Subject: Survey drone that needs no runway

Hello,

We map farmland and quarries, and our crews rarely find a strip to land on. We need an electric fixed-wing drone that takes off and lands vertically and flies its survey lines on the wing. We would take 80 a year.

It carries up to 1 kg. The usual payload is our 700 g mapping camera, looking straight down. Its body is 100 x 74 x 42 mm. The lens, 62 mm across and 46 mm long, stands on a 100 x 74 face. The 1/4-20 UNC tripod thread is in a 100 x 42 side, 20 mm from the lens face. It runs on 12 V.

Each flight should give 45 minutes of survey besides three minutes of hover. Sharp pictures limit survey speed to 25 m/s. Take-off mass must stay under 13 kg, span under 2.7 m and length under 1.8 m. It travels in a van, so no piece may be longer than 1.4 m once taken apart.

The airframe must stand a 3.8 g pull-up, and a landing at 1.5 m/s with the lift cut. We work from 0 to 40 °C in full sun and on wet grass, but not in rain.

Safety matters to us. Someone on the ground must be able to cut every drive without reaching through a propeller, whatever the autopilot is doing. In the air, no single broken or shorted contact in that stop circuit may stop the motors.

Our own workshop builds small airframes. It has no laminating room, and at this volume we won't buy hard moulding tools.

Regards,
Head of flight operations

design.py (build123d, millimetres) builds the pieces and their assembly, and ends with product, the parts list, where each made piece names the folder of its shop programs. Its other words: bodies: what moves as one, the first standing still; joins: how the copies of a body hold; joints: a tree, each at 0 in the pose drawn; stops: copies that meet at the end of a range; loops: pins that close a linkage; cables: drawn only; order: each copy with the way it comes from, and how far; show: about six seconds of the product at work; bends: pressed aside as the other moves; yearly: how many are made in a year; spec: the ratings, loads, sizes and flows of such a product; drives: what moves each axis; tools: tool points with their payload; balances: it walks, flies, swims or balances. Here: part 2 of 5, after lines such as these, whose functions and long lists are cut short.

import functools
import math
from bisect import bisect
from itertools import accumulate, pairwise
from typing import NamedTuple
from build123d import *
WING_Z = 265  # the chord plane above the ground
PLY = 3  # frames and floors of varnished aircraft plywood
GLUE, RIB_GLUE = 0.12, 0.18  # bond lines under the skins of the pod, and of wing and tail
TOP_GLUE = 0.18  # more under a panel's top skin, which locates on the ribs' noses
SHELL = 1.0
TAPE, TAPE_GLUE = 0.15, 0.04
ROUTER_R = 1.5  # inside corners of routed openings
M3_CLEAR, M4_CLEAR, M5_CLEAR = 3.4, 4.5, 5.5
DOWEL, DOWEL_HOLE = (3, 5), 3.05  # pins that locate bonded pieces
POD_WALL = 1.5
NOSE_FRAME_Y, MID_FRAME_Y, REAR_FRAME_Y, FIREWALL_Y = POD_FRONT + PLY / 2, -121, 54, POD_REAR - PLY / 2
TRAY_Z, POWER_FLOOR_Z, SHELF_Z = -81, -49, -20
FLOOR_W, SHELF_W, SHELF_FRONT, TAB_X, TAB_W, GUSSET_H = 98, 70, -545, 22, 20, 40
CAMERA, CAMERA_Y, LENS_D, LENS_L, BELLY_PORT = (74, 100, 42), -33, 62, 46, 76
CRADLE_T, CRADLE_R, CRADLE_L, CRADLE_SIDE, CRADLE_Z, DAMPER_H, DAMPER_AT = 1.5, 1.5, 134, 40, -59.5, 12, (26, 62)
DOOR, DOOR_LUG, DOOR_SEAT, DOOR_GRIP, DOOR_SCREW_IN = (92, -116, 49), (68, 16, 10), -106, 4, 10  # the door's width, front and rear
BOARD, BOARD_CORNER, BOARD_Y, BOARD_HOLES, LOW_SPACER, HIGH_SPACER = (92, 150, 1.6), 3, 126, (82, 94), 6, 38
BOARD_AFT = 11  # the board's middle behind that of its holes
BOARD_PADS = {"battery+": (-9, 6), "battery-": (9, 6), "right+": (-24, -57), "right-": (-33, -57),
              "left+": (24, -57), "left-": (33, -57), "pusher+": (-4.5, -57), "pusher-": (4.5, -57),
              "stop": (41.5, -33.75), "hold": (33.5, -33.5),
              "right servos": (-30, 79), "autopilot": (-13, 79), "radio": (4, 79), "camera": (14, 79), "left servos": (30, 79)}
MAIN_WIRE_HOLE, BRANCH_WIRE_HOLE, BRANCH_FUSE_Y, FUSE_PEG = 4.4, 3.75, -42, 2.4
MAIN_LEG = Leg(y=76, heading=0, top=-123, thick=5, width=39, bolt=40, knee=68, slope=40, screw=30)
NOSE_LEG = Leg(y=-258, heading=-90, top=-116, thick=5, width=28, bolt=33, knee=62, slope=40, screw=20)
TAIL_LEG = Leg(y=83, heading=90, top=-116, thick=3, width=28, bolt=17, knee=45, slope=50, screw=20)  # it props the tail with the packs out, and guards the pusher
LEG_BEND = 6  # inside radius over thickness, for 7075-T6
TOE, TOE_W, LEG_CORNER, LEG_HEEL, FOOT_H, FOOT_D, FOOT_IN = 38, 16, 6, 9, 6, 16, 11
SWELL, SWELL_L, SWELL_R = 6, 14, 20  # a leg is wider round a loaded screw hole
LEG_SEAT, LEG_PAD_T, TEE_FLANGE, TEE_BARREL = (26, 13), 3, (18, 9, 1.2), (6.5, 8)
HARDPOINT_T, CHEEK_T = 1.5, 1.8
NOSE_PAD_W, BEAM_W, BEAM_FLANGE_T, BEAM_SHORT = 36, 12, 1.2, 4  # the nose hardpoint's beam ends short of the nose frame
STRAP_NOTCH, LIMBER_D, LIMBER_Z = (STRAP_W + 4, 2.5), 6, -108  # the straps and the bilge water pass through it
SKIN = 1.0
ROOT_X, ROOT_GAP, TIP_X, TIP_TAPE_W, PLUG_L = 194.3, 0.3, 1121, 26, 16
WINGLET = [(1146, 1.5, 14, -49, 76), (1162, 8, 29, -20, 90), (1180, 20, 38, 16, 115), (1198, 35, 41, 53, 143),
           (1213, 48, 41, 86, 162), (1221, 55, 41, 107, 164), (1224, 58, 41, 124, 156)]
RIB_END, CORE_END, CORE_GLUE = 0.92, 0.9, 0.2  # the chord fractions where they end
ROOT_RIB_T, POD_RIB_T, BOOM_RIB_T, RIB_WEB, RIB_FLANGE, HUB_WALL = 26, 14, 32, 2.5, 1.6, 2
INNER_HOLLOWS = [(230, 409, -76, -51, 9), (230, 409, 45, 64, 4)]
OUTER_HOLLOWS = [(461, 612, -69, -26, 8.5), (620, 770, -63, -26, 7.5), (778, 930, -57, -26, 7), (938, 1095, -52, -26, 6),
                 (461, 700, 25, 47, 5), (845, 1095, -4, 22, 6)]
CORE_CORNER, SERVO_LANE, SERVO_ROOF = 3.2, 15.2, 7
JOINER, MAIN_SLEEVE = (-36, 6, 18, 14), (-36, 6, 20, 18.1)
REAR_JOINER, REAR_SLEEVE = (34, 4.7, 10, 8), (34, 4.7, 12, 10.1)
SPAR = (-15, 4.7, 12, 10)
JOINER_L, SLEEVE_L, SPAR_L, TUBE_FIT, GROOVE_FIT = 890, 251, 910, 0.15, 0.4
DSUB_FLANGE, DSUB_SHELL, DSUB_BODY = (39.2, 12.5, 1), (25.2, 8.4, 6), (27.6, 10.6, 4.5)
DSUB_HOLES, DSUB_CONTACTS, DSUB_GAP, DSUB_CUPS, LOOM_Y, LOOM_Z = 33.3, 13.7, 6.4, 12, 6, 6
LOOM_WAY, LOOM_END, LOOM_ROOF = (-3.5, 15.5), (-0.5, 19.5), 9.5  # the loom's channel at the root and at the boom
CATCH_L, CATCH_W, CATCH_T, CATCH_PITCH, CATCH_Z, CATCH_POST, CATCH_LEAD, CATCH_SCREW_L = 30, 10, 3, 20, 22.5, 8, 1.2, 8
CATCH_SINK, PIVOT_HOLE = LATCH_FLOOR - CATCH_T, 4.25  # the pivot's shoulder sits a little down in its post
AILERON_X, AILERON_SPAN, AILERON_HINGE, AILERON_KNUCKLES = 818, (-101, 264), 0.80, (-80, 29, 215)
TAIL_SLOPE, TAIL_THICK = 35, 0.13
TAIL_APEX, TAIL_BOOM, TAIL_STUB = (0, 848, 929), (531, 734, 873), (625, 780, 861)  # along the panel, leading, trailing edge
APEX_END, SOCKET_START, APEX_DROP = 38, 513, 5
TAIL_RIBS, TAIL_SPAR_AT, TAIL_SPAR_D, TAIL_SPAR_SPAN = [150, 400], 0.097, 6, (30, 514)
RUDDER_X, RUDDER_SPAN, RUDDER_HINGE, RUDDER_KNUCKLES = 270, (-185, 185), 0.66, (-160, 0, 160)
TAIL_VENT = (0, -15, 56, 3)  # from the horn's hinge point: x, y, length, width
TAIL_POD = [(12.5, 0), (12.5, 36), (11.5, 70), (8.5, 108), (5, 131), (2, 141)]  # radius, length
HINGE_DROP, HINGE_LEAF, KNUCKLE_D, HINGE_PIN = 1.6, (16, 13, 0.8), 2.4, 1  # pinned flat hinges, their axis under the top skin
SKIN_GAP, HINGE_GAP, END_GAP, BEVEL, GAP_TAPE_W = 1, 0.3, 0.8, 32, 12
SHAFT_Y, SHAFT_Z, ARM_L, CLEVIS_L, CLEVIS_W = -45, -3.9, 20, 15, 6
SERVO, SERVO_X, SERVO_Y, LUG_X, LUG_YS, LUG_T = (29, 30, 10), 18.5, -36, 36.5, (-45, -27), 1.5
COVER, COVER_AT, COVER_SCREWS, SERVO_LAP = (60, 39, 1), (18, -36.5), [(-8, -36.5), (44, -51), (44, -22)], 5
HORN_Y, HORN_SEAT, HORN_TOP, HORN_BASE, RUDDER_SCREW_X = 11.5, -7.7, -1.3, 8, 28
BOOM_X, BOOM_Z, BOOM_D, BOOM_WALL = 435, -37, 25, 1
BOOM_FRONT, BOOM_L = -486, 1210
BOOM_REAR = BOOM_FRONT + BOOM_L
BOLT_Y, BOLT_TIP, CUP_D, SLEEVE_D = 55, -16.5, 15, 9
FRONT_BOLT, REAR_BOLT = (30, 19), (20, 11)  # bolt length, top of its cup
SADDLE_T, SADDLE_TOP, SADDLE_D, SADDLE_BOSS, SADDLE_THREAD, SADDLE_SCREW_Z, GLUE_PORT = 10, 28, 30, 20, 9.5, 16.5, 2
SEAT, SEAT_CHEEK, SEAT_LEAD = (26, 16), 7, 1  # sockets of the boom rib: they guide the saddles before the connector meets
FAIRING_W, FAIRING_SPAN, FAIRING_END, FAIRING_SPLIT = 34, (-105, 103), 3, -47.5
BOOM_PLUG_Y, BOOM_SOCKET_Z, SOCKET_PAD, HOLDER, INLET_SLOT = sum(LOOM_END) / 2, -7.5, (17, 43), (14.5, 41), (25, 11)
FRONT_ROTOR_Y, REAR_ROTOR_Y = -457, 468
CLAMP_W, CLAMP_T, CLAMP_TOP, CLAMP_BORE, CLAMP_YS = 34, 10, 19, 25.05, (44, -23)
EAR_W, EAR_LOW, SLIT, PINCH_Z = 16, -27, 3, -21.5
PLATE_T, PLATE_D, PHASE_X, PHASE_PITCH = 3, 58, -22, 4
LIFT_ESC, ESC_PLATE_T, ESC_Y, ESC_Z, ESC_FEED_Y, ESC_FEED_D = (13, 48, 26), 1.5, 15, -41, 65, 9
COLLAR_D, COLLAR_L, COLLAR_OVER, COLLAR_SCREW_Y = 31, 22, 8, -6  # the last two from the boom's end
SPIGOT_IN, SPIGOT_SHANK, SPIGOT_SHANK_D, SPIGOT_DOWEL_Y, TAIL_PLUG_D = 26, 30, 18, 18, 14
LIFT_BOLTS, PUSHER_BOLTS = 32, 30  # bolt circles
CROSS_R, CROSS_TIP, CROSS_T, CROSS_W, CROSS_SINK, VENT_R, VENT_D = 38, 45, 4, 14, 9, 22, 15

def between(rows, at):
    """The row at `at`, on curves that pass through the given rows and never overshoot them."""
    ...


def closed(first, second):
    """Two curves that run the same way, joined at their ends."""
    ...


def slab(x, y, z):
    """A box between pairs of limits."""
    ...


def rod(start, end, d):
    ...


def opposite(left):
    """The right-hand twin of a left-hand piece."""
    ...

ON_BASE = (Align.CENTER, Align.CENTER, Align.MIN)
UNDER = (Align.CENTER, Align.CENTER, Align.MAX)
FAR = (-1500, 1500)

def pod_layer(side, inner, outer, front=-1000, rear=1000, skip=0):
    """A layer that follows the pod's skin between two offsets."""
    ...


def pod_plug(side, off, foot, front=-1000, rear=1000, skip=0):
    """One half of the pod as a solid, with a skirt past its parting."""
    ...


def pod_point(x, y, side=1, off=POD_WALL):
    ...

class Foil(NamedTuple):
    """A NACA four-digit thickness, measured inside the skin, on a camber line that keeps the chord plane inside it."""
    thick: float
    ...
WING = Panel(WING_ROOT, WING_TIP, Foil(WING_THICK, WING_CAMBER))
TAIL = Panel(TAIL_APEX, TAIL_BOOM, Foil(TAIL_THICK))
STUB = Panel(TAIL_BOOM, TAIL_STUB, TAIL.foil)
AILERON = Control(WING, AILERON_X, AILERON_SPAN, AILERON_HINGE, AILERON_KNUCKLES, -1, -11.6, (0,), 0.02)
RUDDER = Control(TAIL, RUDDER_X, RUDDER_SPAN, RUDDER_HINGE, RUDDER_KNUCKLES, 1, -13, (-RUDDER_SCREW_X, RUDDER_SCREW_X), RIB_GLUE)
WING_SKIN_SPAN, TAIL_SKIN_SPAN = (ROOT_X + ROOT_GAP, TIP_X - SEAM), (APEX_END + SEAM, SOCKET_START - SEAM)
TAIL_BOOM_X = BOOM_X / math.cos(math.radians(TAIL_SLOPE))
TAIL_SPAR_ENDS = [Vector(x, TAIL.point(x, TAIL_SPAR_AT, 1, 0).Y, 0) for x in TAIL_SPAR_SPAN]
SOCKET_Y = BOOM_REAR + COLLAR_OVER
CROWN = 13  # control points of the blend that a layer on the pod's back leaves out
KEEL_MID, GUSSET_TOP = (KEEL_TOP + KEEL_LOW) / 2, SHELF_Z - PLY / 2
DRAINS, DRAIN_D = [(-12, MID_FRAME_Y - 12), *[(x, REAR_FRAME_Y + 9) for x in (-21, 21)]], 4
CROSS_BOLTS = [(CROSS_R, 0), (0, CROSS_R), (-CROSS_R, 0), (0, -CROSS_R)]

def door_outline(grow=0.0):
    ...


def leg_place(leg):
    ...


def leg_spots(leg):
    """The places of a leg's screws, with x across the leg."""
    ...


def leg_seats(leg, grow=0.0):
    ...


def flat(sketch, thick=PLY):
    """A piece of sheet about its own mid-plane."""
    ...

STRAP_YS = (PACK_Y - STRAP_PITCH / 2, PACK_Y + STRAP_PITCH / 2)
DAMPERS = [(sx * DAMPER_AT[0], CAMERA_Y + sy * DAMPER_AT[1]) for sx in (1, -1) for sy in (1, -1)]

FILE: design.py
def make_shelf_gusset():
    front, rear = SHELF_FRONT + 10, NOSE_FRAME_Y - PLY / 2
    with BuildSketch() as gusset:
        Polygon((front, GUSSET_TOP), (front, GUSSET_TOP - 6), (rear, GUSSET_TOP - GUSSET_H), (rear, GUSSET_TOP), align=None)
        with Locations((NOSE_FRAME_Y, GUSSET_TOP - GUSSET_H / 2)):
            Rectangle(PLY, TAB_W)
    return flat(gusset.sketch)


DSUB_DEPTH = DSUB_GAP / 2 + DSUB_FLANGE[2]


def connector_pocket(way, through):
    """What a root rib leaves free for its half of the D-sub 7W2; way is 1 toward the wing and -1 toward the pod."""
    face = Plane.YZ.offset(ROOT_X)
    with BuildPart() as pocket:
        for size, depth in ((DSUB_FLANGE, DSUB_DEPTH), (DSUB_BODY, through)):
            with BuildSketch(face):
                with Locations((LOOM_Y, LOOM_Z)):
                    RectangleRounded(size[0] + 0.8, size[1] + 0.8, 1.2)
            extrude(amount=way * depth)
        with BuildSketch(face):
            with Locations((LOOM_Y - DSUB_HOLES / 2, LOOM_Z), (LOOM_Y + DSUB_HOLES / 2, LOOM_Z)):
                Circle(0.85)
        extrude(amount=way * POD_RIB_T)
    return pocket.part


def tube_bore(tube, start, end):
    y, z, d, _ = tube
    return rod((start, y, z), (end, y, z), d + TUBE_FIT)


def make_left_pod_root_rib():
    """It ends the blend, with hubs for both sleeves, the root socket's pocket and a post for the catch.."""
    ys = [-99, -92, -82, -70, -55, -36, -15, 5, 25, 45, 65, 80]
    curves = [Edge.make_spline([Vector(y, side * min(abs(pod_point(x, y, side, -GLUE).Z) for x in (ROOT_X, ROOT_X - POD_RIB_T))) for y in ys])
              for side in (1, -1)]
    outline = Plane.YZ.offset(ROOT_X) * Face(closed(*curves))
    with BuildPart() as rib:
        extrude(outline, amount=POD_RIB_T, dir=(-1, 0, 0))
        for span in ((-120, hub_span(MAIN_SLEEVE)[0]), (hub_span(MAIN_SLEEVE)[1], LOOM_Y - DSUB_FLANGE[0] / 2 - HUB_WALL), (hub_span(REAR_SLEEVE)[1], 120)):
            add(slab((0, ROOT_X - PLY), span, FAR), mode=Mode.SUBTRACT)
        with Locations((ROOT_X - CATCH_PITCH / 2, 0, CATCH_Z)):
            Cylinder(CATCH_POST / 2, 8, align=UNDER)
            Hole(2, 7)
        for tube in (MAIN_SLEEVE, REAR_SLEEVE):
            add(tube_bore(tube, 0, ROOT_X), mode=Mode.SUBTRACT)
        add(connector_pocket(-1, POD_RIB_T), mode=Mode.SUBTRACT)
    return rib.part


def make_right_pod_root_rib():
    return opposite(make_left_pod_root_rib())


def hub_span(tube):
    y, _, d, _ = tube
    return y - d / 2 - HUB_WALL, y + d / 2 + HUB_WALL


# ---------------------------------------------------------------- legs and camera cradle
def leg_path(leg):
    """Corners (x, z) of a leg's mid-plane. The main leg has a foot at each end."""
    high, low = leg.top - leg.thick / 2, FOOT_H + leg.thick / 2 - WING_Z
    ankle = leg.knee + (high - low) / math.tan(math.radians(leg.slope))
    half = [(leg.knee, high), (ankle, low), (ankle + TOE, low)]
    return ([(-x, z) for x, z in half[::-1]] if leg is MAIN_LEG else [(-leg.bolt - LEG_HEEL, high)]) + half


def leg_feet(leg):
    reach = leg_path(leg)[-1][0] - FOOT_IN
    return [leg_place(leg) * Pos(x, 0, FOOT_H) for x in ((reach, -reach) if leg is MAIN_LEG else (reach,))]


def leg_outline(leg, places):
    """A leg's plan, with the corners of its path at these places: it tapers from the knee to the toe, so that it bends evenly."""
    path = leg_path(leg)
    taper = (leg.width - TOE_W) / (path[-1][0] - leg.knee)
    swells = {hole + step * SWELL_L: leg.width + SWELL * (step == 0) for hole in (-leg.bolt, leg.bolt) if hole > 0 or leg is MAIN_LEG for step in (-1, 0, 1)}
    rows = sorted([*swells.items(), *((place, leg.width - taper * max(abs(x) - leg.knee, 0)) for place, (x, _) in zip(places, path))])
    with BuildSketch() as outline:
        Polygon(*[(x, -w / 2) for x, w in rows], *[(x, w / 2) for x, w in rows[::-1]], align=None)
        fillet(outline.vertices().filter_by(lambda v: round(v.X, 3) in swells), SWELL_R)
        ends = outline.vertices().group_by(Axis.X)
        fillet(ends[0] + ends[-1], LEG_CORNER)
        with GridLocations(2 * leg.bolt, 0, 2, 1):
            Circle(M5_CLEAR / 2, mode=Mode.SUBTRACT)
    return outline.sketch


def spring_leg(leg):
    path = leg_path(leg)
    with BuildPart() as spring:
        with BuildLine(Plane.XZ) as line:
            FilletPolyline(*path, radius=(LEG_BEND + 0.5) * leg.thick)
        with BuildSketch(Plane.YZ.offset(path[0][0])):
            with Locations((0, path[0][1])):
                Rectangle(2 * leg.width, leg.thick)
        sweep(path=line.wire())
        extrude(leg_outline(leg, [x for x, _ in path]), amount=-WING_Z, mode=Mode.INTERSECT)
    return spring.part


def make_main_leg():
    return spring_leg(MAIN_LEG)


def make_nose_leg():
    return spring_leg(NOSE_LEG)


def make_tail_leg():
    return spring_leg(TAIL_LEG)


def make_leg_pad():
    """Hard rubber between leg and hardpoint: the leg bends on it, and doesn't pry its screw."""
    with BuildPart() as pad:
        with BuildSketch():
            SlotOverall(*LEG_SEAT)
            Circle(M5_CLEAR / 2, mode=Mode.SUBTRACT)
        extrude(amount=LEG_PAD_T)
    return pad.part


def post_top(leg):
    """The screw's tip and its tee nut end flush with the post."""
    return leg.top - leg.thick + leg.screw


CHEEKS = [side * (LEG_SEAT[1] - CHEEK_T) / 2 for side in (-1, 1)]  # a post stands between two cheeks, and its nut goes in between them


def hardpoint(legs, pad_x, pad_y, webs):
    """A pad on the belly skin, with posts that stand through it. The legs' screws pass right through them, into keyed tee nuts."""
    with BuildPart() as inside:
        add(webs)
        add(pod_plug(-1, -GLUE - 1, 5, *pad_y), mode=Mode.INTERSECT)
    with BuildPart() as block:
        add(pod_layer(-1, -GLUE - HARDPOINT_T, -GLUE, *pad_y, CROWN))
        add(slab(pad_x, pad_y, FAR), mode=Mode.INTERSECT)
        add(inside.part)
        for leg in legs:
            seat, top = leg.top + LEG_PAD_T, post_top(leg)
            extrude(Pos(0, 0, seat) * leg_seats(leg), amount=top - seat)
            with BuildSketch(Plane.XY.offset(top - TEE_FLANGE[2])):
                with Locations(*leg_spots(leg)):
                    RectangleRounded(TEE_FLANGE[0] + 0.3, TEE_FLANGE[1] + 0.3, 3)
            extrude(amount=TEE_FLANGE[2] + 2, mode=Mode.SUBTRACT)
            with Locations(*[spot * Pos(0, 0, top - TEE_FLANGE[2]) for spot in leg_spots(leg)]):
                CounterBoreHole(M5_CLEAR / 2, TEE_BARREL[0] / 2 + 0.15, TEE_BARREL[1] + 0.4, top - seat)
        with Locations(*DRAINS):
            Hole(DRAIN_D / 2, 130)
    return block.part


def make_main_hardpoint():
    """It carries the main leg and the tail leg. Its front is bonded to the rear frame, and its cheeks reach up to the power floor."""
    face, low, knee, top = REAR_FRAME_Y + PLY / 2, MAIN_LEG.top, -92, POWER_FLOOR_Z - PLY / 2
    front_post, rear_post = TAIL_LEG.y - TAIL_LEG.bolt, TAIL_LEG.y + TAIL_LEG.bolt
    end, reach = rear_post + LEG_SEAT[1] / 2, MAIN_LEG.bolt + LEG_SEAT[1] / 2 + 2
    with BuildPart() as webs:
        for side in (1, -1):
            for cheek, rear in zip(CHEEKS, (end, MAIN_LEG.y + LEG_SEAT[0] / 2)):
                with BuildSketch(Plane.YZ.offset(side * (MAIN_LEG.bolt + cheek))):
                    Polygon((face, low), (rear, low), (rear, knee), (MAIN_LEG.y - 8, top), (face, top), align=None)
                extrude(amount=CHEEK_T / 2, both=True)
            with Locations((side * MAIN_LEG.bolt, face + 1, top)):
                Box(LEG_SEAT[1] + 4, 2, top - low, align=UNDER)
        with Locations(*[(0, rear_post + cheek, knee) for cheek in CHEEKS]):
            Box(2 * (MAIN_LEG.bolt + CHEEKS[0]), CHEEK_T, knee - low, align=UNDER)
        add(slab((-7, 7), (face, front_post), (low, post_top(TAIL_LEG))))
        add(slab((-14, 14), (face, face + 2), (low, knee)))
    return hardpoint((MAIN_LEG, TAIL_LEG), (-reach, reach), (face, end + 4), webs.part)


def make_nose_hardpoint():
    """A beam whose flanges are bonded to the belly and to the battery tray, so that the three carry the leg's moment together. Its back is bonded to the mid frame."""
    top, low, reach = TRAY_Z - PLY / 2, NOSE_LEG.top, NOSE_LEG.bolt + 13
    front, back = NOSE_FRAME_Y + PLY / 2 + BEAM_SHORT, MID_FRAME_Y - PLY / 2 - GLUE
    between = 2 * (NOSE_LEG.bolt + CHEEKS[0])
    with BuildPart() as webs:
        with Locations((0, (front + back) / 2, top)):
            Box(HARDPOINT_T, back - front, top - low, align=UNDER)
            Box(BEAM_W, back - front, BEAM_FLANGE_T, align=UNDER)
        with Locations((0, back - HARDPOINT_T / 2, top)):
            Box(BEAM_W, HARDPOINT_T, top - low, align=UNDER)
        chamfer(webs.edges().group_by(Axis.Y)[-1].sort_by(Axis.Z)[-1], 1)  # it leads the mid frame in
        with Locations(*[(0, y, top) for y in STRAP_YS]):
            Box(BEAM_W, STRAP_NOTCH[0], STRAP_NOTCH[1], align=UNDER, mode=Mode.SUBTRACT)
        with Locations(*[spot * Pos(0, 0, top) for spot in leg_spots(NOSE_LEG)]):
            Box(*LEG_SEAT, top - low, align=UNDER, mode=Mode.SUBTRACT)
            with Locations(*[(0, cheek) for cheek in CHEEKS]):
                Box(LEG_SEAT[0], CHEEK_T, top - low, align=UNDER)
        with Locations((0, NOSE_LEG.y, top)):
            Box(2.5, between, top - low, align=UNDER)
            Box(LEG_SEAT[0], between, BEAM_FLANGE_T, align=UNDER)
        with Locations(Plane.YZ * Pos(DRAINS[0][1], LIMBER_Z)):
            Hole(LIMBER_D / 2, BEAM_W)  # water passes here to the drain
    with BuildPart() as beam:
        add(hardpoint((NOSE_LEG,), (-NOSE_PAD_W / 2, NOSE_PAD_W / 2), (front, back), webs.part))
        with BuildSketch():
            with Locations((0, NOSE_LEG.y)):
                Rectangle(NOSE_PAD_W, 2 * reach)
            with Locations((0, (front + back) / 2)):
                Rectangle(BEAM_W, back - front)
        extrude(amount=-WING_Z, mode=Mode.INTERSECT)
    return beam.part


DOOR_FACES = ((MID_FRAME_Y + PLY / 2, 1), (REAR_FRAME_Y - PLY / 2, -1))  # where a lug is bonded, and the way that it points
DOOR_SCREWS = [(side * DAMPER_AT[0], face + way * DOOR_SCREW_IN) for face, way in DOOR_FACES for side in (1, -1)]
DAMPER_Z, DAMPER_GRIP = CRADLE_Z - DAMPER_H, 3


def make_camera_door():
    """It carries the camera on four posts, and comes down with it after four screws."""
    width, front, rear = DOOR
    with BuildPart() as ribs:
        with BuildSketch(Plane.XY.offset(DOOR_SEAT + 10)):
            with Locations((0, CAMERA_Y)):
                Rectangle(width - 5, 2 * DAMPER_AT[1] + 2)
                Rectangle(width - 9, 2 * DAMPER_AT[1] - 2, mode=Mode.SUBTRACT)
        extrude(amount=-20)
        with BuildSketch(Plane.XY.offset(DOOR_SEAT)):
            with Locations(*[(x, (y + damper_y) / 2) for (x, y), damper_y in zip(DOOR_SCREWS, sorted(y for _, y in DAMPERS))]):
                SlotOverall(23, 9, rotation=90)
        extrude(amount=-10)
        with Locations(*[(x, y, DAMPER_Z) for x, y in DAMPERS]):
            Cylinder(5, 45, align=UNDER)
        add(pod_plug(-1, POD_WALL / 2, 5, front, rear), mode=Mode.INTERSECT)
    with BuildPart() as door:
        add(pod_layer(-1, 0, POD_WALL, front, rear, CROWN))
        extrude(door_outline(), amount=-130, mode=Mode.INTERSECT)
        add(ribs.part)
        with Locations((0, CAMERA_Y)):
            Hole(BELLY_PORT / 2, 130)
        for spots, seat in ((DOOR_SCREWS, DOOR_SEAT - DOOR_GRIP), (DAMPERS, DAMPER_Z - DAMPER_GRIP)):
            with Locations(*[(x, y, seat) for x, y in spots]):
                Hole(M3_CLEAR / 2, 8)
                Cylinder(3.1, 45, align=UNDER, mode=Mode.SUBTRACT)
    return door.part


def make_door_lug():
    """Its back, at y = 0, is bonded to a frame."""
    with BuildPart() as lug:
        with BuildSketch():
            Rectangle(*DOOR_LUG[:2], align=(Align.CENTER, Align.MIN))
            fillet(vertices().group_by(Axis.Y)[-1], 4)
            with Locations((-DAMPER_AT[0], DOOR_SCREW_IN), (DAMPER_AT[0], DOOR_SCREW_IN)):
                Circle(2, mode=Mode.SUBTRACT)
            with Locations((0, 3)):
                RectangleRounded(2 * DAMPER_AT[0] - 14, 2 * DOOR_LUG[1], 5, align=(Align.CENTER, Align.MIN), mode=Mode.SUBTRACT)
        extrude(amount=DOOR_LUG[2])
    return lug.part


CRADLE_H, TRIPOD_Z, TRIPOD_HOLE = 32, 20, 6.6  # the hole takes the camera's 1/4-20 UNC screw
CRADLE_WALL, CRADLE_HOLE = CAMERA[0] / 2 + CRADLE_T / 2, LENS_D + 1
CRADLE_PATH = [(-CRADLE_SIDE, CRADLE_T / 2), (CRADLE_WALL, CRADLE_T / 2), (CRADLE_WALL, CRADLE_H)]


def make_camera_cradle():
    with BuildPart() as cradle:
        with BuildLine(Plane.XZ) as line:
            FilletPolyline(*CRADLE_PATH, radius=CRADLE_R + CRADLE_T / 2)
        with BuildSketch(Plane.YZ.offset(-CRADLE_SIDE)):
            with Locations((0, CRADLE_T / 2)):
                Rectangle(CRADLE_L, CRADLE_T)
        sweep(path=line.wire())
        with Locations((0, 0, CRADLE_T)):
            Hole(CRADLE_HOLE / 2, 2 * CRADLE_T)
            with GridLocations(2 * DAMPER_AT[0], 2 * DAMPER_AT[1], 2, 2):
                Hole(M3_CLEAR / 2, 2 * CRADLE_T)
        with Locations(Location((CRADLE_WALL, 0, CRADLE_T + TRIPOD_Z), (0, 90, 0))):
            Hole(TRIPOD_HOLE / 2, CRADLE_T)
    return cradle.part


def cross_outline():
    with BuildSketch() as cross:
        with PolarLocations(0, 2, 0, 180):
            SlotOverall(2 * CROSS_TIP, CROSS_W)
        fillet(cross.vertices().filter_by(lambda v: max(abs(v.X), abs(v.Y)) < CROSS_W), 9)
        Circle(5, mode=Mode.SUBTRACT)
        with Locations(*CROSS_BOLTS):
            Circle(M4_CLEAR / 2, mode=Mode.SUBTRACT)
    return cross.sketch


def make_cross_mount():
    with BuildPart() as mount:
        extrude(cross_outline(), amount=CROSS_T)
        with Locations(Rot(180, 0, 0)):
            with PolarLocations(PUSHER_BOLTS / 2, 4):
                CounterSinkHole(M4_CLEAR / 2, CROSS_SINK / 2, counter_sink_angle=90)
    return mount.part


def make_power_board():
    with BuildPart() as board:
        with BuildSketch():
            with Locations((0, BOARD_AFT)):
                RectangleRounded(*BOARD[:2], BOARD_CORNER)
            with GridLocations(*BOARD_HOLES, 2, 2):
                Circle(1.6, mode=Mode.SUBTRACT)
            for name, place in BOARD_PADS.items():
                if name[-1] in "+-":
                    with Locations(place):
                        Circle((MAIN_WIRE_HOLE if "battery" in name else BRANCH_WIRE_HOLE) / 2, mode=Mode.SUBTRACT)
            with Locations(*[(BOARD_PADS[name][0], BRANCH_FUSE_Y) for name in ("left+", "right+", "pusher+")]):
                Circle(FUSE_PEG / 2, mode=Mode.SUBTRACT)
        extrude(amount=BOARD[2])
    return board.part


# ================================================================ control surfaces and their servos
def control_openings(control, side):
    """What the router takes out of a skin for a control surface and, below, for its servo."""
    (x0, x1), (cx, cy) = control.span, COVER_AT
    with BuildSketch() as openings:
        with Locations(Pos(control.spot(0, 0).X, control.spot(0, 0).Y) * Rot(0, 0, control.frame.orientation.Z)):
            with Locations(((x0 + x1) / 2, -SKIN_GAP)):
                RectangleRounded(x1 - x0 + 2 * END_GAP, 60, ROUTER_R + 0.1, align=(Align.CENTER, Align.MIN))
            if side < 0:
                with Locations((control.way * cx, cy)):
                    RectangleRounded(COVER[0] + 0.8, COVER[1] + 0.8, 3.4)
            elif control is RUDDER:
                with Locations(TAIL_VENT[:2]):
                    SlotOverall(TAIL_VENT[2], TAIL_VENT[3] + 0.2)
    return openings.sketch


def bevelled(x0, x1, back=0.0):
    """All that lies behind a control surface's bevelled nose."""
    nose = HINGE_GAP + back
    corners = [(nose, 4), (nose, 0), (nose + 20 * math.tan(math.radians(BEVEL)), -20), (70, -20), (70, 4)]
    return Solid.extrude(Face(Wire.make_polygon([(x0, y, z) for y, z in corners])), (x1 - x0, 0, 0))


def horn_base(control, grow=0.0):
    with BuildSketch() as base:
        with Locations((0, HORN_Y)):
            RectangleRounded(2 * max(control.screw_xs[-1], 5) + HORN_BASE + 2 * grow, HORN_BASE + 2 * grow, 2 + grow)
    return base.sketch


def control_surface(control):
    """Hollow, with open ends; solid where the horn sits, and slotted for the hinges' leaves."""
    (x0, x1), solid, (width, reach, thick) = control.span, control.screw_xs[-1] + 12, HINGE_LEAF
    with BuildPart() as hollow:
        add(control.local(control.panel.body(*control.reach(30), 0, 0.93)))
        add(bevelled(x0 - 1, x1 + 1, 1.3), mode=Mode.INTERSECT)
        add(slab((-solid, solid), (-HORN_Y, HORN_Y + 6), FAR), mode=Mode.SUBTRACT)
        with Locations(*control.leaves(True)):
            Box(width + 2 * SHELL + 0.4, 2 * (reach + SHELL), 2 * HINGE_DROP + 0.4, mode=Mode.SUBTRACT)
    with BuildPart() as surface:
        add(control.local(control.panel.body(*control.reach(), SKIN)))
        add(bevelled(x0, x1), mode=Mode.INTERSECT)
        add(hollow.part, mode=Mode.SUBTRACT)
        with Locations(*control.leaves(True)):
            Box(width + 0.4, 2 * reach + 0.2, thick + 0.2, mode=Mode.SUBTRACT)
            with Locations((0, 0, -KNUCKLE_D / 2 - 0.1)):
                Box(width + 0.4, KNUCKLE_D + 0.2, 5, align=ON_BASE, mode=Mode.SUBTRACT)
        extrude(Pos(0, 0, HORN_SEAT) * horn_base(control, 0.15), amount=-5, mode=Mode.SUBTRACT)
        with Locations(*[(x, HORN_Y, HORN_TOP) for x in control.screw_xs]):
            Cylinder(3, 4, align=ON_BASE, mode=Mode.SUBTRACT)
            Hole(1.6, 10)
    return surface.part

def horn(control):
    with BuildPart() as piece:
        extrude(Pos(0, 0, HORN_SEAT) * horn_base(control), amount=-2.7)
        with BuildSketch(Plane.YZ):
            Polygon((HORN_Y - 3, HORN_SEAT - 1), (HORN_Y + 3.5, HORN_SEAT - 1), (HORN_Y + 3.5, -13.5), (1.5, -ARM_L - 2.5),
                    (-1, -ARM_L + 2.5), (HORN_Y - 3, -12.5), align=None)
            with Locations((0, -ARM_L)):
                Circle(3)
                Circle(1.1, mode=Mode.SUBTRACT)
        extrude(amount=1, both=True, dir=(1, 0, 0))
        with Locations(*[(x, HORN_Y, HORN_SEAT) for x in control.screw_xs]):
            Cylinder(3.3, 8, align=UNDER)
            Hole(1.15, 12)
    return piece.part


def servo_frame(control):
    """Bonded between the skins."""
    way, low = control.way, control.cover_z
    lug_z = SHAFT_Z + LUG_T / 2
    with BuildPart() as frame:
        with BuildSketch(Plane.XY.offset(low - 5)):
            with Locations((way * COVER_AT[0], COVER_AT[1])):
                RectangleRounded(COVER[0] + 2 * SERVO_LAP, COVER[1], 3)
        extrude(amount=30)
        add(control.local(control.panel.core(control.horn_x - 80, control.horn_x + 80, 0.9)), mode=Mode.INTERSECT)
        with BuildSketch(Plane.XY.offset(low)):
            with Locations((way * COVER_AT[0], COVER_AT[1])):
                RectangleRounded(*COVER[:2], 3)
        extrude(amount=SHAFT_Z - low)
        with Locations((way * (SERVO_X - 3.5), SERVO_Y - 0.7)):
            Box(SERVO[0] + 7.6, SERVO[1] + 2, 40, mode=Mode.SUBTRACT)
        with Locations((way * (LUG_X - 0.5), SERVO_Y, lug_z)):
            Box(7.5, 25, 20, align=UNDER, mode=Mode.SUBTRACT)
        with BuildSketch(Plane.XY.offset(SHAFT_Z - 2)):
            with Locations((way * -9.5, COVER_AT[1])):
                with GridLocations(0, 21, 1, 2):
                    RectangleRounded(9, 14, 2)
        extrude(amount=20, mode=Mode.SUBTRACT)
        with Locations((0, SHAFT_Y, low)):
            Box(4, 17, 6, mode=Mode.SUBTRACT)  # the arm swings here
        with Locations(*[(way * LUG_X, y, lug_z) for y in LUG_YS]):
            Hole(0.9, 20)
        with Locations(*[(way * x, y, low) for x, y in COVER_SCREWS]):
            Hole(0.9, 25)
        add(rod((way * SERVO_X, SERVO_Y, SHAFT_Z), (way * COVER[0], SERVO_Y, SHAFT_Z), 6), mode=Mode.SUBTRACT)  # the lead's way out
    return frame.part


def make_servo_cover():
    with BuildSketch() as cover:
        with Locations(COVER_AT):
            RectangleRounded(*COVER[:2], 3)
        with Locations((0, SHAFT_Y - 3)):
            RectangleRounded(3.6, 28, 1, mode=Mode.SUBTRACT)
        with Locations(*COVER_SCREWS):
            Circle(1.2, mode=Mode.SUBTRACT)
    return flat(cover.sketch, COVER[2])


SPAR_FACE = -KNUCKLE_D / 2 - 0.2


def hinge_spar(control):
    """The web that closes a panel in front of its control surface."""
    def corner(x, side):
        spots = [control.spot(x, y) for y in (SPAR_FACE, SPAR_FACE - PLY)]
        glue = RIB_GLUE if side > 0 else control.spar_glue
        return x, side * min(side * (control.panel.height(p.X, p.Y, side, -glue) - p.Z) for p in spots)

    x0, x1 = control.span
    with BuildSketch() as web:
        Polygon(corner(x0 - 4, -1), corner(x1 + 4, -1), corner(x1 + 4, 1), corner(x0 - 4, 1), align=None)
        with Locations(*[(x, -HINGE_LEAF[2] / 2) for x in control.knuckles]):
            Rectangle(HINGE_LEAF[0] + 0.4, 5, align=(Align.CENTER, Align.MIN), mode=Mode.SUBTRACT)
    return flat(web.sketch)


def gap_tape(control):
    """It sticks to the top skin only, and lies over the hinge's gap."""
    with BuildPart() as tape:
        add(control.local(control.panel.body(*control.reach(), SKIN + TAPE_GLUE + TAPE)))
        add(slab((control.span[0] + 2, control.span[1] - 2), (-GAP_TAPE_W / 2, GAP_TAPE_W / 2), (-2, 6)), mode=Mode.INTERSECT)
        add(control.local(control.panel.body(*control.reach(), SKIN + TAPE_GLUE)), mode=Mode.SUBTRACT)
    return tape.part


def panel_skin(panel, span, side, openings):
    with BuildPart() as skin:
        add(panel.skin(*span, side))
        extrude(openings, amount=40, both=True, mode=Mode.SUBTRACT)
    return skin.part


# ================================================================ wing
BOLT_SPOTS = [(BOOM_X, -BOLT_Y), (BOOM_X, BOLT_Y)]


def wing_openings(side):
    with BuildSketch() as openings:
        add(control_openings(AILERON, side))
        if side > 0:
            with Locations(*BOLT_SPOTS):
                Circle(CUP_D / 2 + 0.25)
            with Locations((ROOT_X + CATCH_PITCH / 2, 0)):
                Circle(CATCH_POST / 2 + 0.25)
        else:
            with Locations(*BOLT_SPOTS):
                RectangleRounded(SEAT[0] + 0.5, SEAT[1] + 0.5, 2.25)
            with Locations((BOOM_X, BOOM_PLUG_Y)):
                RectangleRounded(SOCKET_PAD[0] + 0.5, SOCKET_PAD[1] + 0.5, 2.25)
    return openings.sketch


def make_left_wing_top_skin():
    return panel_skin(WING, WING_SKIN_SPAN, 1, wing_openings(1))


def make_left_wing_bottom_skin():
    return panel_skin(WING, WING_SKIN_SPAN, -1, wing_openings(-1))


def rib_pocket(x0, x1, front, rear):
    """A pocket between a printed rib's top and bottom flanges."""
    ys = [front + (rear - front) * (k / 6) ** 1.5 for k in range(7)]
    curves = [Edge.make_spline([Vector(x0, y, WING.height(x1, y, side, -RIB_FLANGE - TOP_GLUE * (side > 0))) for y in ys]) for side in (1, -1)]
    return Solid.extrude(Face(closed(*curves)), (x1 - x0, 0, 0))


SPAR_START, SLEEVE_END, CUP_FLOOR = ROOT_X + POD_RIB_T + 1, ROOT_X + SLEEVE_L, 2


def make_left_wing_root_rib():
    """Long hubs take the sleeves' torque."""
    end = ROOT_X + ROOT_RIB_T
    lead, trail = WING.edges(end)
    with BuildPart() as rib:
        add(WING.core(ROOT_X, end, RIB_END))
        add(rib_pocket(ROOT_X + RIB_WEB, end + 1, lead + 7, hub_span(MAIN_SLEEVE)[0]), mode=Mode.SUBTRACT)
        add(rib_pocket(ROOT_X + RIB_WEB, end + 1, hub_span(REAR_SLEEVE)[1], trail - 28), mode=Mode.SUBTRACT)
        add(rib_pocket(SPAR_START, end + 1, hub_span(SPAR)[1], hub_span(REAR_SLEEVE)[0]), mode=Mode.SUBTRACT)
        with Locations((ROOT_X + CATCH_PITCH / 2, 0, CATCH_Z)):
            Cylinder(CATCH_POST / 2, 8, align=UNDER)
            CounterBoreHole(2, 2.2, CATCH_SINK, 7 + CATCH_SINK)
        for tube, start in ((MAIN_SLEEVE, ROOT_X), (REAR_SLEEVE, ROOT_X), (SPAR, SPAR_START)):
            add(tube_bore(tube, start, end), mode=Mode.SUBTRACT)
        add(connector_pocket(1, POD_RIB_T - 3), mode=Mode.SUBTRACT)
        add(slab((ROOT_X, end), (LOOM_Y - 11, LOOM_Y + 11), (LOOM_Z - 5, LOOM_Z + 5)), mode=Mode.SUBTRACT)
    return rib.part


def connector_seat(depth):
    """What one half of a boom's D-sub 7W2 needs behind its flange, toward +z: room for its body, and two screw holes."""
    with BuildPart() as room:
        with BuildSketch():
            RectangleRounded(DSUB_BODY[1] + 0.8, DSUB_BODY[0] + 0.8, 1.2)
        extrude(amount=depth)
        with GridLocations(0, DSUB_HOLES, 1, 2):
            Cylinder(0.85, 7, align=ON_BASE)
    return room.part


def make_left_boom_rib():
    """The boom's hardpoint. Both sleeves end in it."""
    inboard, outboard, seat = BOOM_X - BOOM_RIB_T / 2, BOOM_X + BOOM_RIB_T / 2, BOOM_Z + SADDLE_TOP
    post, flange = CUP_D / 2 + HUB_WALL, BOOM_SOCKET_Z + DSUB_FLANGE[2]
    with BuildPart() as rib:
        add(WING.core(inboard, outboard, RIB_END))
        for front, rear, web in ((WING.edges(outboard)[0] + 7, -BOLT_Y - post, RIB_WEB / 2), (-BOLT_Y - post, hub_span(MAIN_SLEEVE)[0], post),
                                 (hub_span(SPAR)[1], hub_span(REAR_SLEEVE)[0], SOCKET_PAD[0] / 2), (hub_span(REAR_SLEEVE)[1], BOLT_Y + post, post)):
            add(rib_pocket(inboard - 1, BOOM_X - web, front, rear), mode=Mode.SUBTRACT)
            add(rib_pocket(BOOM_X + web, outboard + 1, front, rear), mode=Mode.SUBTRACT)
        with BuildSketch(Plane.XY.offset(seat - SEAT_CHEEK)):
            with Locations(*BOLT_SPOTS):
                RectangleRounded(*SEAT, 2)
        extrude(amount=SEAT_CHEEK - seat - 1)
        for grow, depth, taper in ((0, SEAT_CHEEK, 0), (2 * SEAT_LEAD, SEAT_LEAD, 45)):
            with BuildSketch(Plane.XY.offset(seat - SEAT_CHEEK)):
                with Locations(*BOLT_SPOTS):
                    Rectangle(SADDLE_BOSS + 0.4 + grow, SADDLE_T + 0.6 + grow)
            extrude(amount=depth, taper=taper, mode=Mode.SUBTRACT)
        with BuildSketch(Plane.XY.offset(flange)):
            with Locations((BOOM_X, BOOM_PLUG_Y)):
                RectangleRounded(*SOCKET_PAD, 2)
        extrude(amount=-flange - 1)
        for tube, end in ((MAIN_SLEEVE, SLEEVE_END + 0.2), (REAR_SLEEVE, SLEEVE_END + 0.2), (SPAR, outboard)):
            add(tube_bore(tube, inboard, end), mode=Mode.SUBTRACT)
        for (x, y), (length, _) in zip(BOLT_SPOTS, (FRONT_BOLT, REAR_BOLT)):
            with Locations((x, y, BOLT_TIP + length - CUP_FLOOR)):
                Cylinder(CUP_D / 2 + 0.1, 20, align=ON_BASE, mode=Mode.SUBTRACT)
                Hole(SLEEVE_D / 2 + 0.1, 30)
        add(slab((inboard, outboard), LOOM_END, (-1, LOOM_ROOF)), mode=Mode.SUBTRACT)
        add(Pos(BOOM_X, BOOM_PLUG_Y, flange) * connector_seat(-flange), mode=Mode.SUBTRACT)
    return rib.part


INNER_CORE = (ROOT_X + ROOT_RIB_T + CORE_GLUE, BOOM_X - BOOM_RIB_T / 2 - CORE_GLUE)
OUTER_CORE = (BOOM_X + BOOM_RIB_T / 2 + CORE_GLUE, TIP_X - PLUG_L - CORE_GLUE)
INNER_TUBES, OUTER_TUBES = (MAIN_SLEEVE, SPAR, REAR_SLEEVE), (SPAR,)
AILERON_PLAN = Pos(AILERON.spot(0, 0).X, AILERON.spot(0, 0).Y) * Rot(0, 0, AILERON.frame.orientation.Z)


def loom_channel():
    """In the inner core's underside."""
    (x0, x1), (a, b), (c, d) = INNER_CORE, LOOM_WAY, LOOM_END
    with BuildSketch() as channel:
        Polygon((x0 - 8, a), (x1 + 8, c), (x1 + 8, d), (x0 - 8, b), align=None)
        fillet(channel.vertices(), CORE_CORNER)
    return channel.sketch


def servo_channel():
    """In the outer core's underside, from the boom rib to the servo."""
    with BuildSketch() as channel:
        SlotCenterPoint(((OUTER_CORE[0] + AILERON_X - COVER[0]) / 2, SERVO_LANE), (OUTER_CORE[0] - 10, SERVO_LANE), 2 * CORE_CORNER + 2)
    return channel.sketch


def servo_bay():
    with BuildSketch() as bay:
        with Locations(AILERON_PLAN * Pos(AILERON.way * COVER_AT[0], COVER_AT[1])):
            RectangleRounded(COVER[0] + 2 * SERVO_LAP + 0.6, COVER[1] + 0.6, CORE_CORNER)
    return bay.sketch


def aileron_bay():
    """All behind the aileron's spar."""
    with BuildSketch() as bay:
        with Locations(AILERON_PLAN * Pos(AILERON.span[0] - 4 - CORE_CORNER, SPAR_FACE - PLY - CORE_GLUE)):
            RectangleRounded(500, 80, CORE_CORNER, align=(Align.MIN, Align.MIN))
    return bay.sketch


def hinge_recesses():
    """For each of the aileron's fixed leaves: its outline, and the height of its floor."""
    return [(AILERON_PLAN * Pos(x, -HINGE_LEAF[1] / 2 + 1) * RectangleRounded(HINGE_LEAF[0] + 3, HINGE_LEAF[1] + 5, CORE_CORNER, mode=Mode.PRIVATE),
             round(AILERON.spot(x, 0).Z, 1)) for x in AILERON.knuckles]


def core_hollows(rows):
    """The outline and the roof of each."""
    return [(Pos((x0 + x1) / 2, (y0 + y1) / 2) * RectangleRounded(x1 - x0, y1 - y0, CORE_CORNER, mode=Mode.PRIVATE), roof) for x0, x1, y0, y1, roof in rows]


def wing_core(span, tubes, pockets):
    """Rigid foam, bonded to both skins and behind their seam. The tubes lie free in its grooves.."""
    with BuildPart() as core:
        add(WING.core(*span, CORE_END))
        with BuildSketch(Plane.YZ):
            for y, z, d, _ in tubes:
                with Locations((y, z + 15)):
                    SlotCenterToCenter(30, d + GROOVE_FIT, rotation=90)
        extrude(amount=TIP_X, mode=Mode.SUBTRACT)
        for outline, roof in pockets:
            extrude(Pos(0, 0, roof) * outline, amount=-20, mode=Mode.SUBTRACT)
    return core.part


def make_left_inner_core():
    return wing_core(INNER_CORE, INNER_TUBES, [(loom_channel(), LOOM_ROOF), *core_hollows(INNER_HOLLOWS)])


def make_left_outer_core():
    recesses, pockets = hinge_recesses(), [(servo_channel(), SERVO_ROOF), *core_hollows(OUTER_HOLLOWS)]
    with BuildPart() as core:
        add(wing_core(OUTER_CORE, OUTER_TUBES, pockets))
        for bay in (servo_bay(), aileron_bay()):
            extrude(bay, amount=30, both=True, mode=Mode.SUBTRACT)
        for outline, floor in recesses:
            extrude(Pos(0, 0, floor) * outline, amount=10, mode=Mode.SUBTRACT)
    return core.part


def sleeve_sizes(bolt):
    """Heights over a bolt sleeve's foot: the cup's underside, the bolt's seat and the cup's rim."""
    length, rim = bolt
    foot = BOOM_Z + SADDLE_TOP
    return BOLT_TIP + length - CUP_FLOOR - foot, BOLT_TIP + length - foot, rim - foot


CUP_BORE, BREAK = 10, 0.5


def sleeve_profile(bolt):
    under, _, rim = sleeve_sizes(bolt)
    shank, cup = SLEEVE_D / 2, CUP_D / 2
    return [(shank - BREAK, 0), (shank, BREAK), (shank, under), (cup, under), (cup, rim - BREAK), (cup - BREAK, rim)]


def bolt_sleeve(bolt):
    _, seat, rim = sleeve_sizes(bolt)
    with BuildPart() as sleeve:
        with BuildSketch(Plane.XZ):
            Polygon((0, 0), *sleeve_profile(bolt), (0, rim), align=None)
        revolve(axis=Axis.Z)
        with Locations((0, 0, rim)):
            CounterBoreHole(M5_CLEAR / 2, CUP_BORE / 2, rim - seat)
    return sleeve.part


def make_front_bolt_sleeve():
    return bolt_sleeve(FRONT_BOLT)


def make_rear_bolt_sleeve():
    return bolt_sleeve(REAR_BOLT)


def make_root_catch():
    """A hook that swings on a shoulder screw in the wing, braked by an O-ring. Its slot is an arc about that pivot, and the pod's screw clamps it shut."""
    pivot = (CATCH_PITCH / 2, 0)
    with BuildLine() as swing:
        CenterArc(pivot, CATCH_PITCH, 180, -30)
    with BuildSketch() as catch:
        RectangleRounded(CATCH_L, CATCH_W, 2)
        SlotArc(swing.edge(), M3_CLEAR, mode=Mode.SUBTRACT)
        fillet(catch.vertices().group_by(Axis.Y)[-1].sort_by(Axis.X)[1:3], CATCH_LEAD)
        with Locations(pivot):
            Circle(PIVOT_HOLE / 2, mode=Mode.SUBTRACT)
    return flat(catch.sketch, CATCH_T)


def make_left_winglet():
    straight, inside = TIP_X + TIP_TAPE_W / 2, SKIN - SHELL - 0.1
    rows = [(straight, 0, 0, *WING.edges(straight)), *WINGLET]
    xs = [straight + (rows[-1][0] - straight) * math.sin(k * math.pi / 36) / math.sin(16 * math.pi / 36) for k in range(17)]

    def section(x, off, back=0.0, end=1.0):
        z, cant, lead, trail = between(rows, x)
        return Pos(x, 0, z) * Rot(0, -cant, 0) * WING.foil.wire(lead + back, trail, off, end)

    with BuildPart() as winglet:
        add(WING.body(TIP_X, straight, SKIN))
        add(Solid.make_loft([section(x, SKIN) for x in xs]))
        add(WING.core(TIP_X - PLUG_L, TIP_X + 1, 0.8))
        add(WING.body(TIP_X + 2, straight - 1.5, inside, 0.9), mode=Mode.SUBTRACT)
        add(Solid.make_loft([section(x, inside, 2.5, 0.9) for x in (straight + 1, *xs[1:14])]), mode=Mode.SUBTRACT)
        add(tube_bore(SPAR, TIP_X - PLUG_L, TIP_X + 0.8), mode=Mode.SUBTRACT)  # the spar slides here as the skins warm and cool
        with BuildSketch(Plane.YZ.offset(TIP_X - PLUG_L)):  # the powder leaves here
            with Locations((-39, 3.4)):
                SlotOverall(28, 10)
            with Locations((12, 3.8)):
                SlotOverall(30, 7.5)
        extrude(amount=PLUG_L + TIP_TAPE_W / 2 + 2, mode=Mode.SUBTRACT)
    return winglet.part


def make_left_aileron():
    return control_surface(AILERON)


def make_aileron_horn():
    return horn(AILERON)


def make_aileron_spar():
    return hinge_spar(AILERON)


def make_left_aileron_servo_frame():
    return servo_frame(AILERON)


def make_right_wing_top_skin():
    return opposite(make_left_wing_top_skin())


def make_right_wing_bottom_skin():
    return opposite(make_left_wing_bottom_skin())


def make_right_wing_root_rib():
    return opposite(make_left_wing_root_rib())


def make_right_inner_core():
    return opposite(make_left_inner_core())


def make_right_outer_core():
    return opposite(make_left_outer_core())


def make_right_boom_rib():
    return opposite(make_left_boom_rib())


def make_right_winglet():
    return opposite(make_left_winglet())


def make_right_aileron():
    return opposite(make_left_aileron())


def make_right_aileron_servo_frame():
    return opposite(make_left_aileron_servo_frame())


# ================================================================ tail: x runs down the panel from the apex
SLOPE = Rot(0, TAIL_SLOPE, 0)
TAIL_LOOM_AT = 0.36  # chord fraction of the servo lead's way


def tail_loom(x):
    return Vector(x, TAIL.point(x, TAIL_LOOM_AT, 1, 0).Y, 0)


def tail_spar_bore(extra=1.0):
    a, b = TAIL_SPAR_ENDS
    way = (b - a).normalized() * extra
    return rod(a - way, b + way, TAIL_SPAR_D + TUBE_FIT)


def tail_openings(side):
    return control_openings(RUDDER, side)


def make_left_tail_top_skin():
    return panel_skin(TAIL, TAIL_SKIN_SPAN, 1, tail_openings(1))


def make_left_tail_bottom_skin():
    return panel_skin(TAIL, TAIL_SKIN_SPAN, -1, tail_openings(-1))


def tail_rib(x, strip):
    """A rib that ends at the hinge spar, in one with a nose strip that laps the seam of the leading edge.."""
    end = min(TAIL.point(x + step, RUDDER.hinge, 1, SKIN).Y for step in (-PLY / 2, PLY / 2)) + SPAR_FACE - PLY - 0.15
    first, fore, aft, last = ((at, TAIL.point(at, TAIL_SPAR_AT, 1, 0).Y) for at in (strip[0] + CORE_GLUE, x - PLY / 2, x + PLY / 2, strip[1] - CORE_GLUE))
    with BuildPart() as rib:
        add(TAIL.body(strip[0] - 1, strip[1] + 1, -RIB_GLUE, RIB_END))
        with BuildSketch():
            Polygon((first[0], BOOM_REAR), (last[0], BOOM_REAR), last, aft, (aft[0], end), (fore[0], end), fore, first, align=None)
        extrude(amount=20, both=True, mode=Mode.INTERSECT)
        with BuildSketch(Plane.YZ.offset(x)):
            with Locations((tail_loom(x).Y, 0)):
                SlotOverall(20, 6)
        extrude(amount=PLY, both=True, mode=Mode.SUBTRACT)
        add(tail_spar_bore(), mode=Mode.SUBTRACT)
    return rib.part


def make_tail_rib_a():
    return tail_rib(TAIL_RIBS[0], (APEX_END + PLUG_L, RUDDER_X))


def make_tail_rib_b():
    return tail_rib(TAIL_RIBS[1], (RUDDER_X, SOCKET_START - PLUG_L))


def make_tail_apex():
    def bend(off, end, reach):
        def on(side, x):
            return Rot(0, side * TAIL_SLOPE, 0) * Pos(side * x, 0, 0) * TAIL.foil.wire(*TAIL.edges(x), off, end)

        ridge = Pos(0, 0, -APEX_DROP) * TAIL.foil.wire(*TAIL.edges(APEX_DROP), off, end)
        xs = (APEX_END / 2, (APEX_END / 2 + reach) / 2, reach)
        return Solid.make_loft([*(on(-1, x) for x in xs[::-1]), ridge, *(on(1, x) for x in xs)])

    with BuildPart() as plug:
        add(TAIL.core(APEX_END - 1, APEX_END + PLUG_L, 0.8))
    with BuildPart() as bores:
        add(tail_spar_bore())
        with BuildSketch(Plane.YZ.offset(APEX_END - 5)):  # the powder leaves here
            with Locations((tail_loom(APEX_END).Y + 2, 0)):
                SlotOverall(24, 6)
        extrude(amount=PLUG_L + 6)
    with BuildPart() as apex:
        add(bend(SKIN, 1, APEX_END))
        add(bend(SKIN - SHELL - 0.2, 0.8, APEX_END - 3) & slab(FAR, (TAIL_APEX[1] + 12, 1000), FAR), mode=Mode.SUBTRACT)
        for piece, mode in ((plug.part, Mode.ADD), (bores.part, Mode.SUBTRACT)):
            add(SLOPE * piece, mode=mode)
            add(SLOPE.inverse() * opposite(piece), mode=mode)
    return apex.part


def make_left_tail_socket():
    """The foot of a tail panel: the boom's socket, its fairing, and the stub outboard of it."""
    knee, tip = TAIL_BOOM[0], TAIL_STUB[0]

    def fairing(rows, wall):
        (r0, y0), flank = rows[0], [(TAIL_BOOM_X + r - wall, SOCKET_Y + y) for r, y in rows[1:]]
        with BuildPart() as body:
            with BuildSketch():
                with BuildLine():
                    Spline(*flank, tangents=((0, 1), (-0.45, 1)))
                    Polyline(flank[-1], (TAIL_BOOM_X, flank[-1][1]), (TAIL_BOOM_X, SOCKET_Y + y0), (TAIL_BOOM_X + r0 - wall, SOCKET_Y + y0), flank[0])
                make_face()
            revolve(axis=Axis((TAIL_BOOM_X, 0, 0), (0, 1, 0)))
        return body.part

    lead, trail = STUB.edges(tip)
    rounded = [Pos(tip - back, 0, 0) * Foil(TAIL_THICK * thin).wire(lead + cut, trail - cut, SKIN) for back, thin, cut in ((2, 0.65, 1), (0, 0.15, 4))]
    inside = SKIN - SHELL - 0.1
    with BuildPart() as socket:
        add(Solid.make_loft([TAIL.wire(SOCKET_START, SKIN), TAIL.wire(knee, SKIN), STUB.wire(tip - 6, SKIN), *rounded], ruled=True))
        add(fairing(TAIL_POD, 0))
        add(TAIL.core(SOCKET_START - PLUG_L, SOCKET_START + 1, 0.8))
        room = Solid.make_loft([TAIL.wire(SOCKET_START + 3, inside, 0.88), TAIL.wire(knee, inside, 0.88), STUB.wire(tip - 8, inside, 0.88)], ruled=True)
        add(room - slab((0, TAIL_BOOM_X + BOOM_D), (0, SOCKET_Y + SPIGOT_SHANK + 4), FAR), mode=Mode.SUBTRACT)
        add(fairing([(TAIL_POD[0][0], SPIGOT_SHANK + 3), *TAIL_POD[1:-1]], 1.5), mode=Mode.SUBTRACT)
        with Locations(Location((TAIL_BOOM_X, SOCKET_Y, 0), (90, 0, 0))):
            CounterSinkHole(SPIGOT_SHANK_D / 2 + 0.05, SPIGOT_SHANK_D / 2 + 0.6, SPIGOT_SHANK + 1, 90)
            Hole(5, SPIGOT_SHANK + 10)
        with Locations(Pos(TAIL_BOOM_X, BOOM_REAR + SPIGOT_DOWEL_Y, 0) * SLOPE.inverse()):  # a dowel clocks the spigot
            Cylinder(DOWEL_HOLE / 2, BOOM_D, align=UNDER, mode=Mode.SUBTRACT)
        add(tail_spar_bore(2), mode=Mode.SUBTRACT)  # the spar slides here
        with BuildSketch(Plane.YZ.offset(SOCKET_START - PLUG_L)):
            with Locations((tail_loom(SOCKET_START).Y + 6, 0)):
                SlotOverall(48, 10)
        extrude(amount=PLUG_L + 5, mode=Mode.SUBTRACT)
    return socket.part


def make_left_ruddervator():
    return control_surface(RUDDER)


def make_ruddervator_horn():
    return horn(RUDDER)


def make_ruddervator_spar():
    return hinge_spar(RUDDER)


def make_left_tail_servo_frame():
    return servo_frame(RUDDER)


def make_right_tail_top_skin():
    return opposite(make_left_tail_top_skin())


def make_right_tail_bottom_skin():
    return opposite(make_left_tail_bottom_skin())


def make_right_tail_socket():
    return opposite(make_left_tail_socket())


def make_right_ruddervator():
    return opposite(make_left_ruddervator())


def make_right_tail_servo_frame():
    return opposite(make_left_tail_servo_frame())


# ================================================================ booms: the origin lies on the boom's axis
COLLAR_Y = BOOM_REAR + COLLAR_SCREW_Y
ROTOR_ENDS = ((FRONT_ROTOR_Y, 1), (REAR_ROTOR_Y, -1))  # where a mount stands, and the way to the wing
# y, the way in, diameter
BOOM_HOLES = [(COLLAR_Y, (1, 0, 0), M3_CLEAR), (COLLAR_Y, (-1, 0, 0), M3_CLEAR),
              *[(y, (0, 0, 1), DOWEL_HOLE) for y in (-BOLT_Y, BOLT_Y)],
              *[(y + way * CLAMP_YS[0], (0, 0, -1), 3.2) for y, way in ROTOR_ENDS],
              *[(y + way * ESC_FEED_Y, (0, 0, 1), ESC_FEED_D) for y, way in ROTOR_ENDS]]


def make_boom():
    """Carbon tube, which its supplier cuts to length, drills and slots in one clamping."""
    with BuildPart() as boom:
        with BuildSketch(Plane.XZ.offset(-BOOM_FRONT)):
            Circle(BOOM_D / 2)
            Circle(BOOM_D / 2 - BOOM_WALL, mode=Mode.SUBTRACT)
        extrude(amount=-BOOM_L)
        for y, way, d in BOOM_HOLES:
            add(rod((0, y, 0), Vector(0, y, 0) - Vector(way) * BOOM_D, d), mode=Mode.SUBTRACT)
        with BuildSketch():
            with Locations((0, BOOM_PLUG_Y)):
                SlotOverall(*INLET_SLOT, rotation=90)
        extrude(amount=BOOM_D, mode=Mode.SUBTRACT)
    return boom.part


def saddle_outline():
    with BuildSketch() as outline:
        Circle(SADDLE_D / 2)
        Rectangle(SADDLE_BOSS, SADDLE_TOP, align=(Align.CENTER, Align.MIN))
        fillet(outline.vertices().filter_by(lambda v: 0 < v.Y < SADDLE_TOP - 1), 4.5)
        fillet(outline.vertices().group_by(Axis.Y)[-1], 1)
    return outline.sketch


SADDLE_BORE, COLLAR_BORE, BORE_LEAD = BOOM_D + 0.2, BOOM_D + 0.1, 0.4


def bored_ring(outline, thick, bore):
    with BuildPart() as ring:
        extrude(outline, amount=thick / 2, both=True)
        Hole(bore / 2)
        chamfer(ring.edges().filter_by(GeomType.CIRCLE).filter_by(lambda e: abs(e.radius - bore / 2) < 1e-6), BORE_LEAD)
    return ring.part


def make_boom_saddle():
    """Slid on dry and dowelled; the epoxy is then pressed in at one port until it shows at the other."""
    with BuildPart() as saddle:
        add(bored_ring(saddle_outline(), SADDLE_T, SADDLE_BORE))
        add(rod((0, 0, 0), (0, SADDLE_TOP, 0), 4.2), mode=Mode.SUBTRACT)
        add(rod((0, SADDLE_TOP - SADDLE_THREAD, 0), (0, SADDLE_TOP, 0), 5), mode=Mode.SUBTRACT)  # M5
        add(rod((-SADDLE_D, SADDLE_SCREW_Z, 0), (SADDLE_D, SADDLE_SCREW_Z, 0), 3), mode=Mode.SUBTRACT)  # M3, for the fairing
        add(rod((0, 0, 0), (0, -SADDLE_D, 0), DOWEL_HOLE), mode=Mode.SUBTRACT)
        add(rod((-SADDLE_D, 0, 0), (SADDLE_D, 0, 0), GLUE_PORT), mode=Mode.SUBTRACT)
    return saddle.part


def clamp_outline():
    with BuildSketch() as outline:
        Circle(CLAMP_W / 2)
        Rectangle(CLAMP_W, CLAMP_TOP, align=(Align.CENTER, Align.MIN))
        Rectangle(EAR_W, -EAR_LOW, align=(Align.CENTER, Align.MAX))
        fillet(outline.vertices().filter_by(lambda v: EAR_LOW + 1 < v.Y < -1), 4.5)
        fillet(outline.vertices().group_by(Axis.Y)[0] + outline.vertices().group_by(Axis.Y)[-1], 2)
    return outline.sketch


def make_motor_clamp():
    with BuildPart() as clamp:
        add(bored_ring(clamp_outline(), CLAMP_T, CLAMP_BORE))
        Box(SLIT, 2 * BOOM_D, 2 * CLAMP_T, align=(Align.CENTER, Align.MAX, Align.CENTER), mode=Mode.SUBTRACT)
        add(rod((0, 0, 0), (0, CLAMP_TOP, 0), 3), mode=Mode.SUBTRACT)  # M3
        add(rod((0, PINCH_Z, 0), (-EAR_W, PINCH_Z, 0), 3), mode=Mode.SUBTRACT)  # M3
        add(rod((0, PINCH_Z, 0), (EAR_W, PINCH_Z, 0), M3_CLEAR), mode=Mode.SUBTRACT)
    return clamp.part


PLATE_SINK = 6.8


def motor_plate_outline():
    with BuildSketch() as outline:
        Circle(PLATE_D / 2)
        Rectangle(CLAMP_W, CLAMP_YS[0] + CLAMP_T / 2, align=(Align.CENTER, Align.MIN))
        fillet(outline.vertices().filter_by(lambda v: v.Y > 1), 3)
        Circle(9, mode=Mode.SUBTRACT)
        with PolarLocations(LIFT_BOLTS / 2, 4, 45):
            Circle(M3_CLEAR / 2, mode=Mode.SUBTRACT)
        with Locations(*[(0, y) for y in CLAMP_YS]):
            Circle(M3_CLEAR / 2, mode=Mode.SUBTRACT)
        with Locations((PHASE_X, 0), (-PHASE_X, 0)):
            SlotOverall(2 * PHASE_PITCH + 6, 5, rotation=90, mode=Mode.SUBTRACT)
    return outline.sketch


def make_motor_plate():
    """With the mount on its boom, a ball-end key reaches the motor's screws from either side."""
    with BuildPart() as plate:
        extrude(motor_plate_outline(), amount=PLATE_T)
        with Locations((0, CLAMP_YS[1], PLATE_T)):
            CounterSinkHole(M3_CLEAR / 2, PLATE_SINK / 2, counter_sink_angle=90)
    return plate.part


def make_controller_plate():
    """Under the boom, held by the clamps' pinch screws: the speed controller's heat spreader.."""
    with BuildSketch() as plate:
        with Locations((sum(CLAMP_YS) / 2, PINCH_Z - 1)):
            RectangleRounded(CLAMP_YS[0] - CLAMP_YS[1] + CLAMP_T, 10, 3)
        with Locations((ESC_Y, ESC_Z + 3)):
            RectangleRounded(LIFT_ESC[1] + 4, LIFT_ESC[2] + 6, 3)
        with Locations(*[(y, PINCH_Z) for y in CLAMP_YS]):
            Circle(M3_CLEAR / 2, mode=Mode.SUBTRACT)
    return flat(plate.sketch, ESC_PLATE_T)


def boom_fairing(span, saddle_y):
    """One half of the trough round the boom; two screws hold it to its saddle."""
    (front, rear), top = FAIRING_SPAN, -BOOM_Z - 1.5

    def trough(wall, end):
        fore, aft, rim = front + end, rear - end, top + wall
        with BuildPart() as solid:
            with BuildSketch(Plane.XZ.offset(-aft)):
                Circle(FAIRING_W / 2 - wall)
                Rectangle(FAIRING_W - 2 * wall, rim, align=(Align.CENTER, Align.MIN))
            extrude(amount=aft - fore)
            with BuildSketch(Plane.YZ):
                Polygon((fore, -20), (aft, -20), (aft, 15), (aft - 8, rim), (fore + 8, rim), (fore, 15), align=None)
            extrude(amount=FAIRING_W, both=True, mode=Mode.INTERSECT)
        return solid.part

    with BuildPart() as fairing:
        add(trough(0, 0))
        add(trough(SHELL, FAIRING_END), mode=Mode.SUBTRACT)
        for side in (1, -1):
            add(rod((side * (SADDLE_BOSS / 2 + 0.05), saddle_y, SADDLE_SCREW_Z), (side * (FAIRING_W - SHELL) / 2, saddle_y, SADDLE_SCREW_Z), 6.4))
        add(rod((-FAIRING_W, saddle_y, SADDLE_SCREW_Z), (FAIRING_W, saddle_y, SADDLE_SCREW_Z), M3_CLEAR), mode=Mode.SUBTRACT)
        wing = Face(Pos(0, 0, -BOOM_Z) * WING.foil.wire(*WING.edges(BOOM_X - FAIRING_W / 2), SKIN + 0.15))
        add(Solid.extrude(Pos(-FAIRING_W, 0, 0) * wing, (2 * FAIRING_W, 0, 0)), mode=Mode.SUBTRACT)
        with Locations(Location((0, front, 0), (90, 0, 0)), Location((0, rear, 0), (-90, 0, 0))):
            CounterSinkHole(BOOM_D / 2 + 0.1, BOOM_D / 2 + 0.7, FAIRING_END + 1, 90)
        add(slab(FAR, span, FAR), mode=Mode.INTERSECT)
    return fairing.part


def make_front_boom_fairing():
    return boom_fairing((FAIRING_SPAN[0], FAIRING_SPLIT - 0.1), -BOLT_Y)


def make_rear_boom_fairing():
    return boom_fairing((FAIRING_SPLIT + 0.1, FAIRING_SPAN[1]), BOLT_Y)
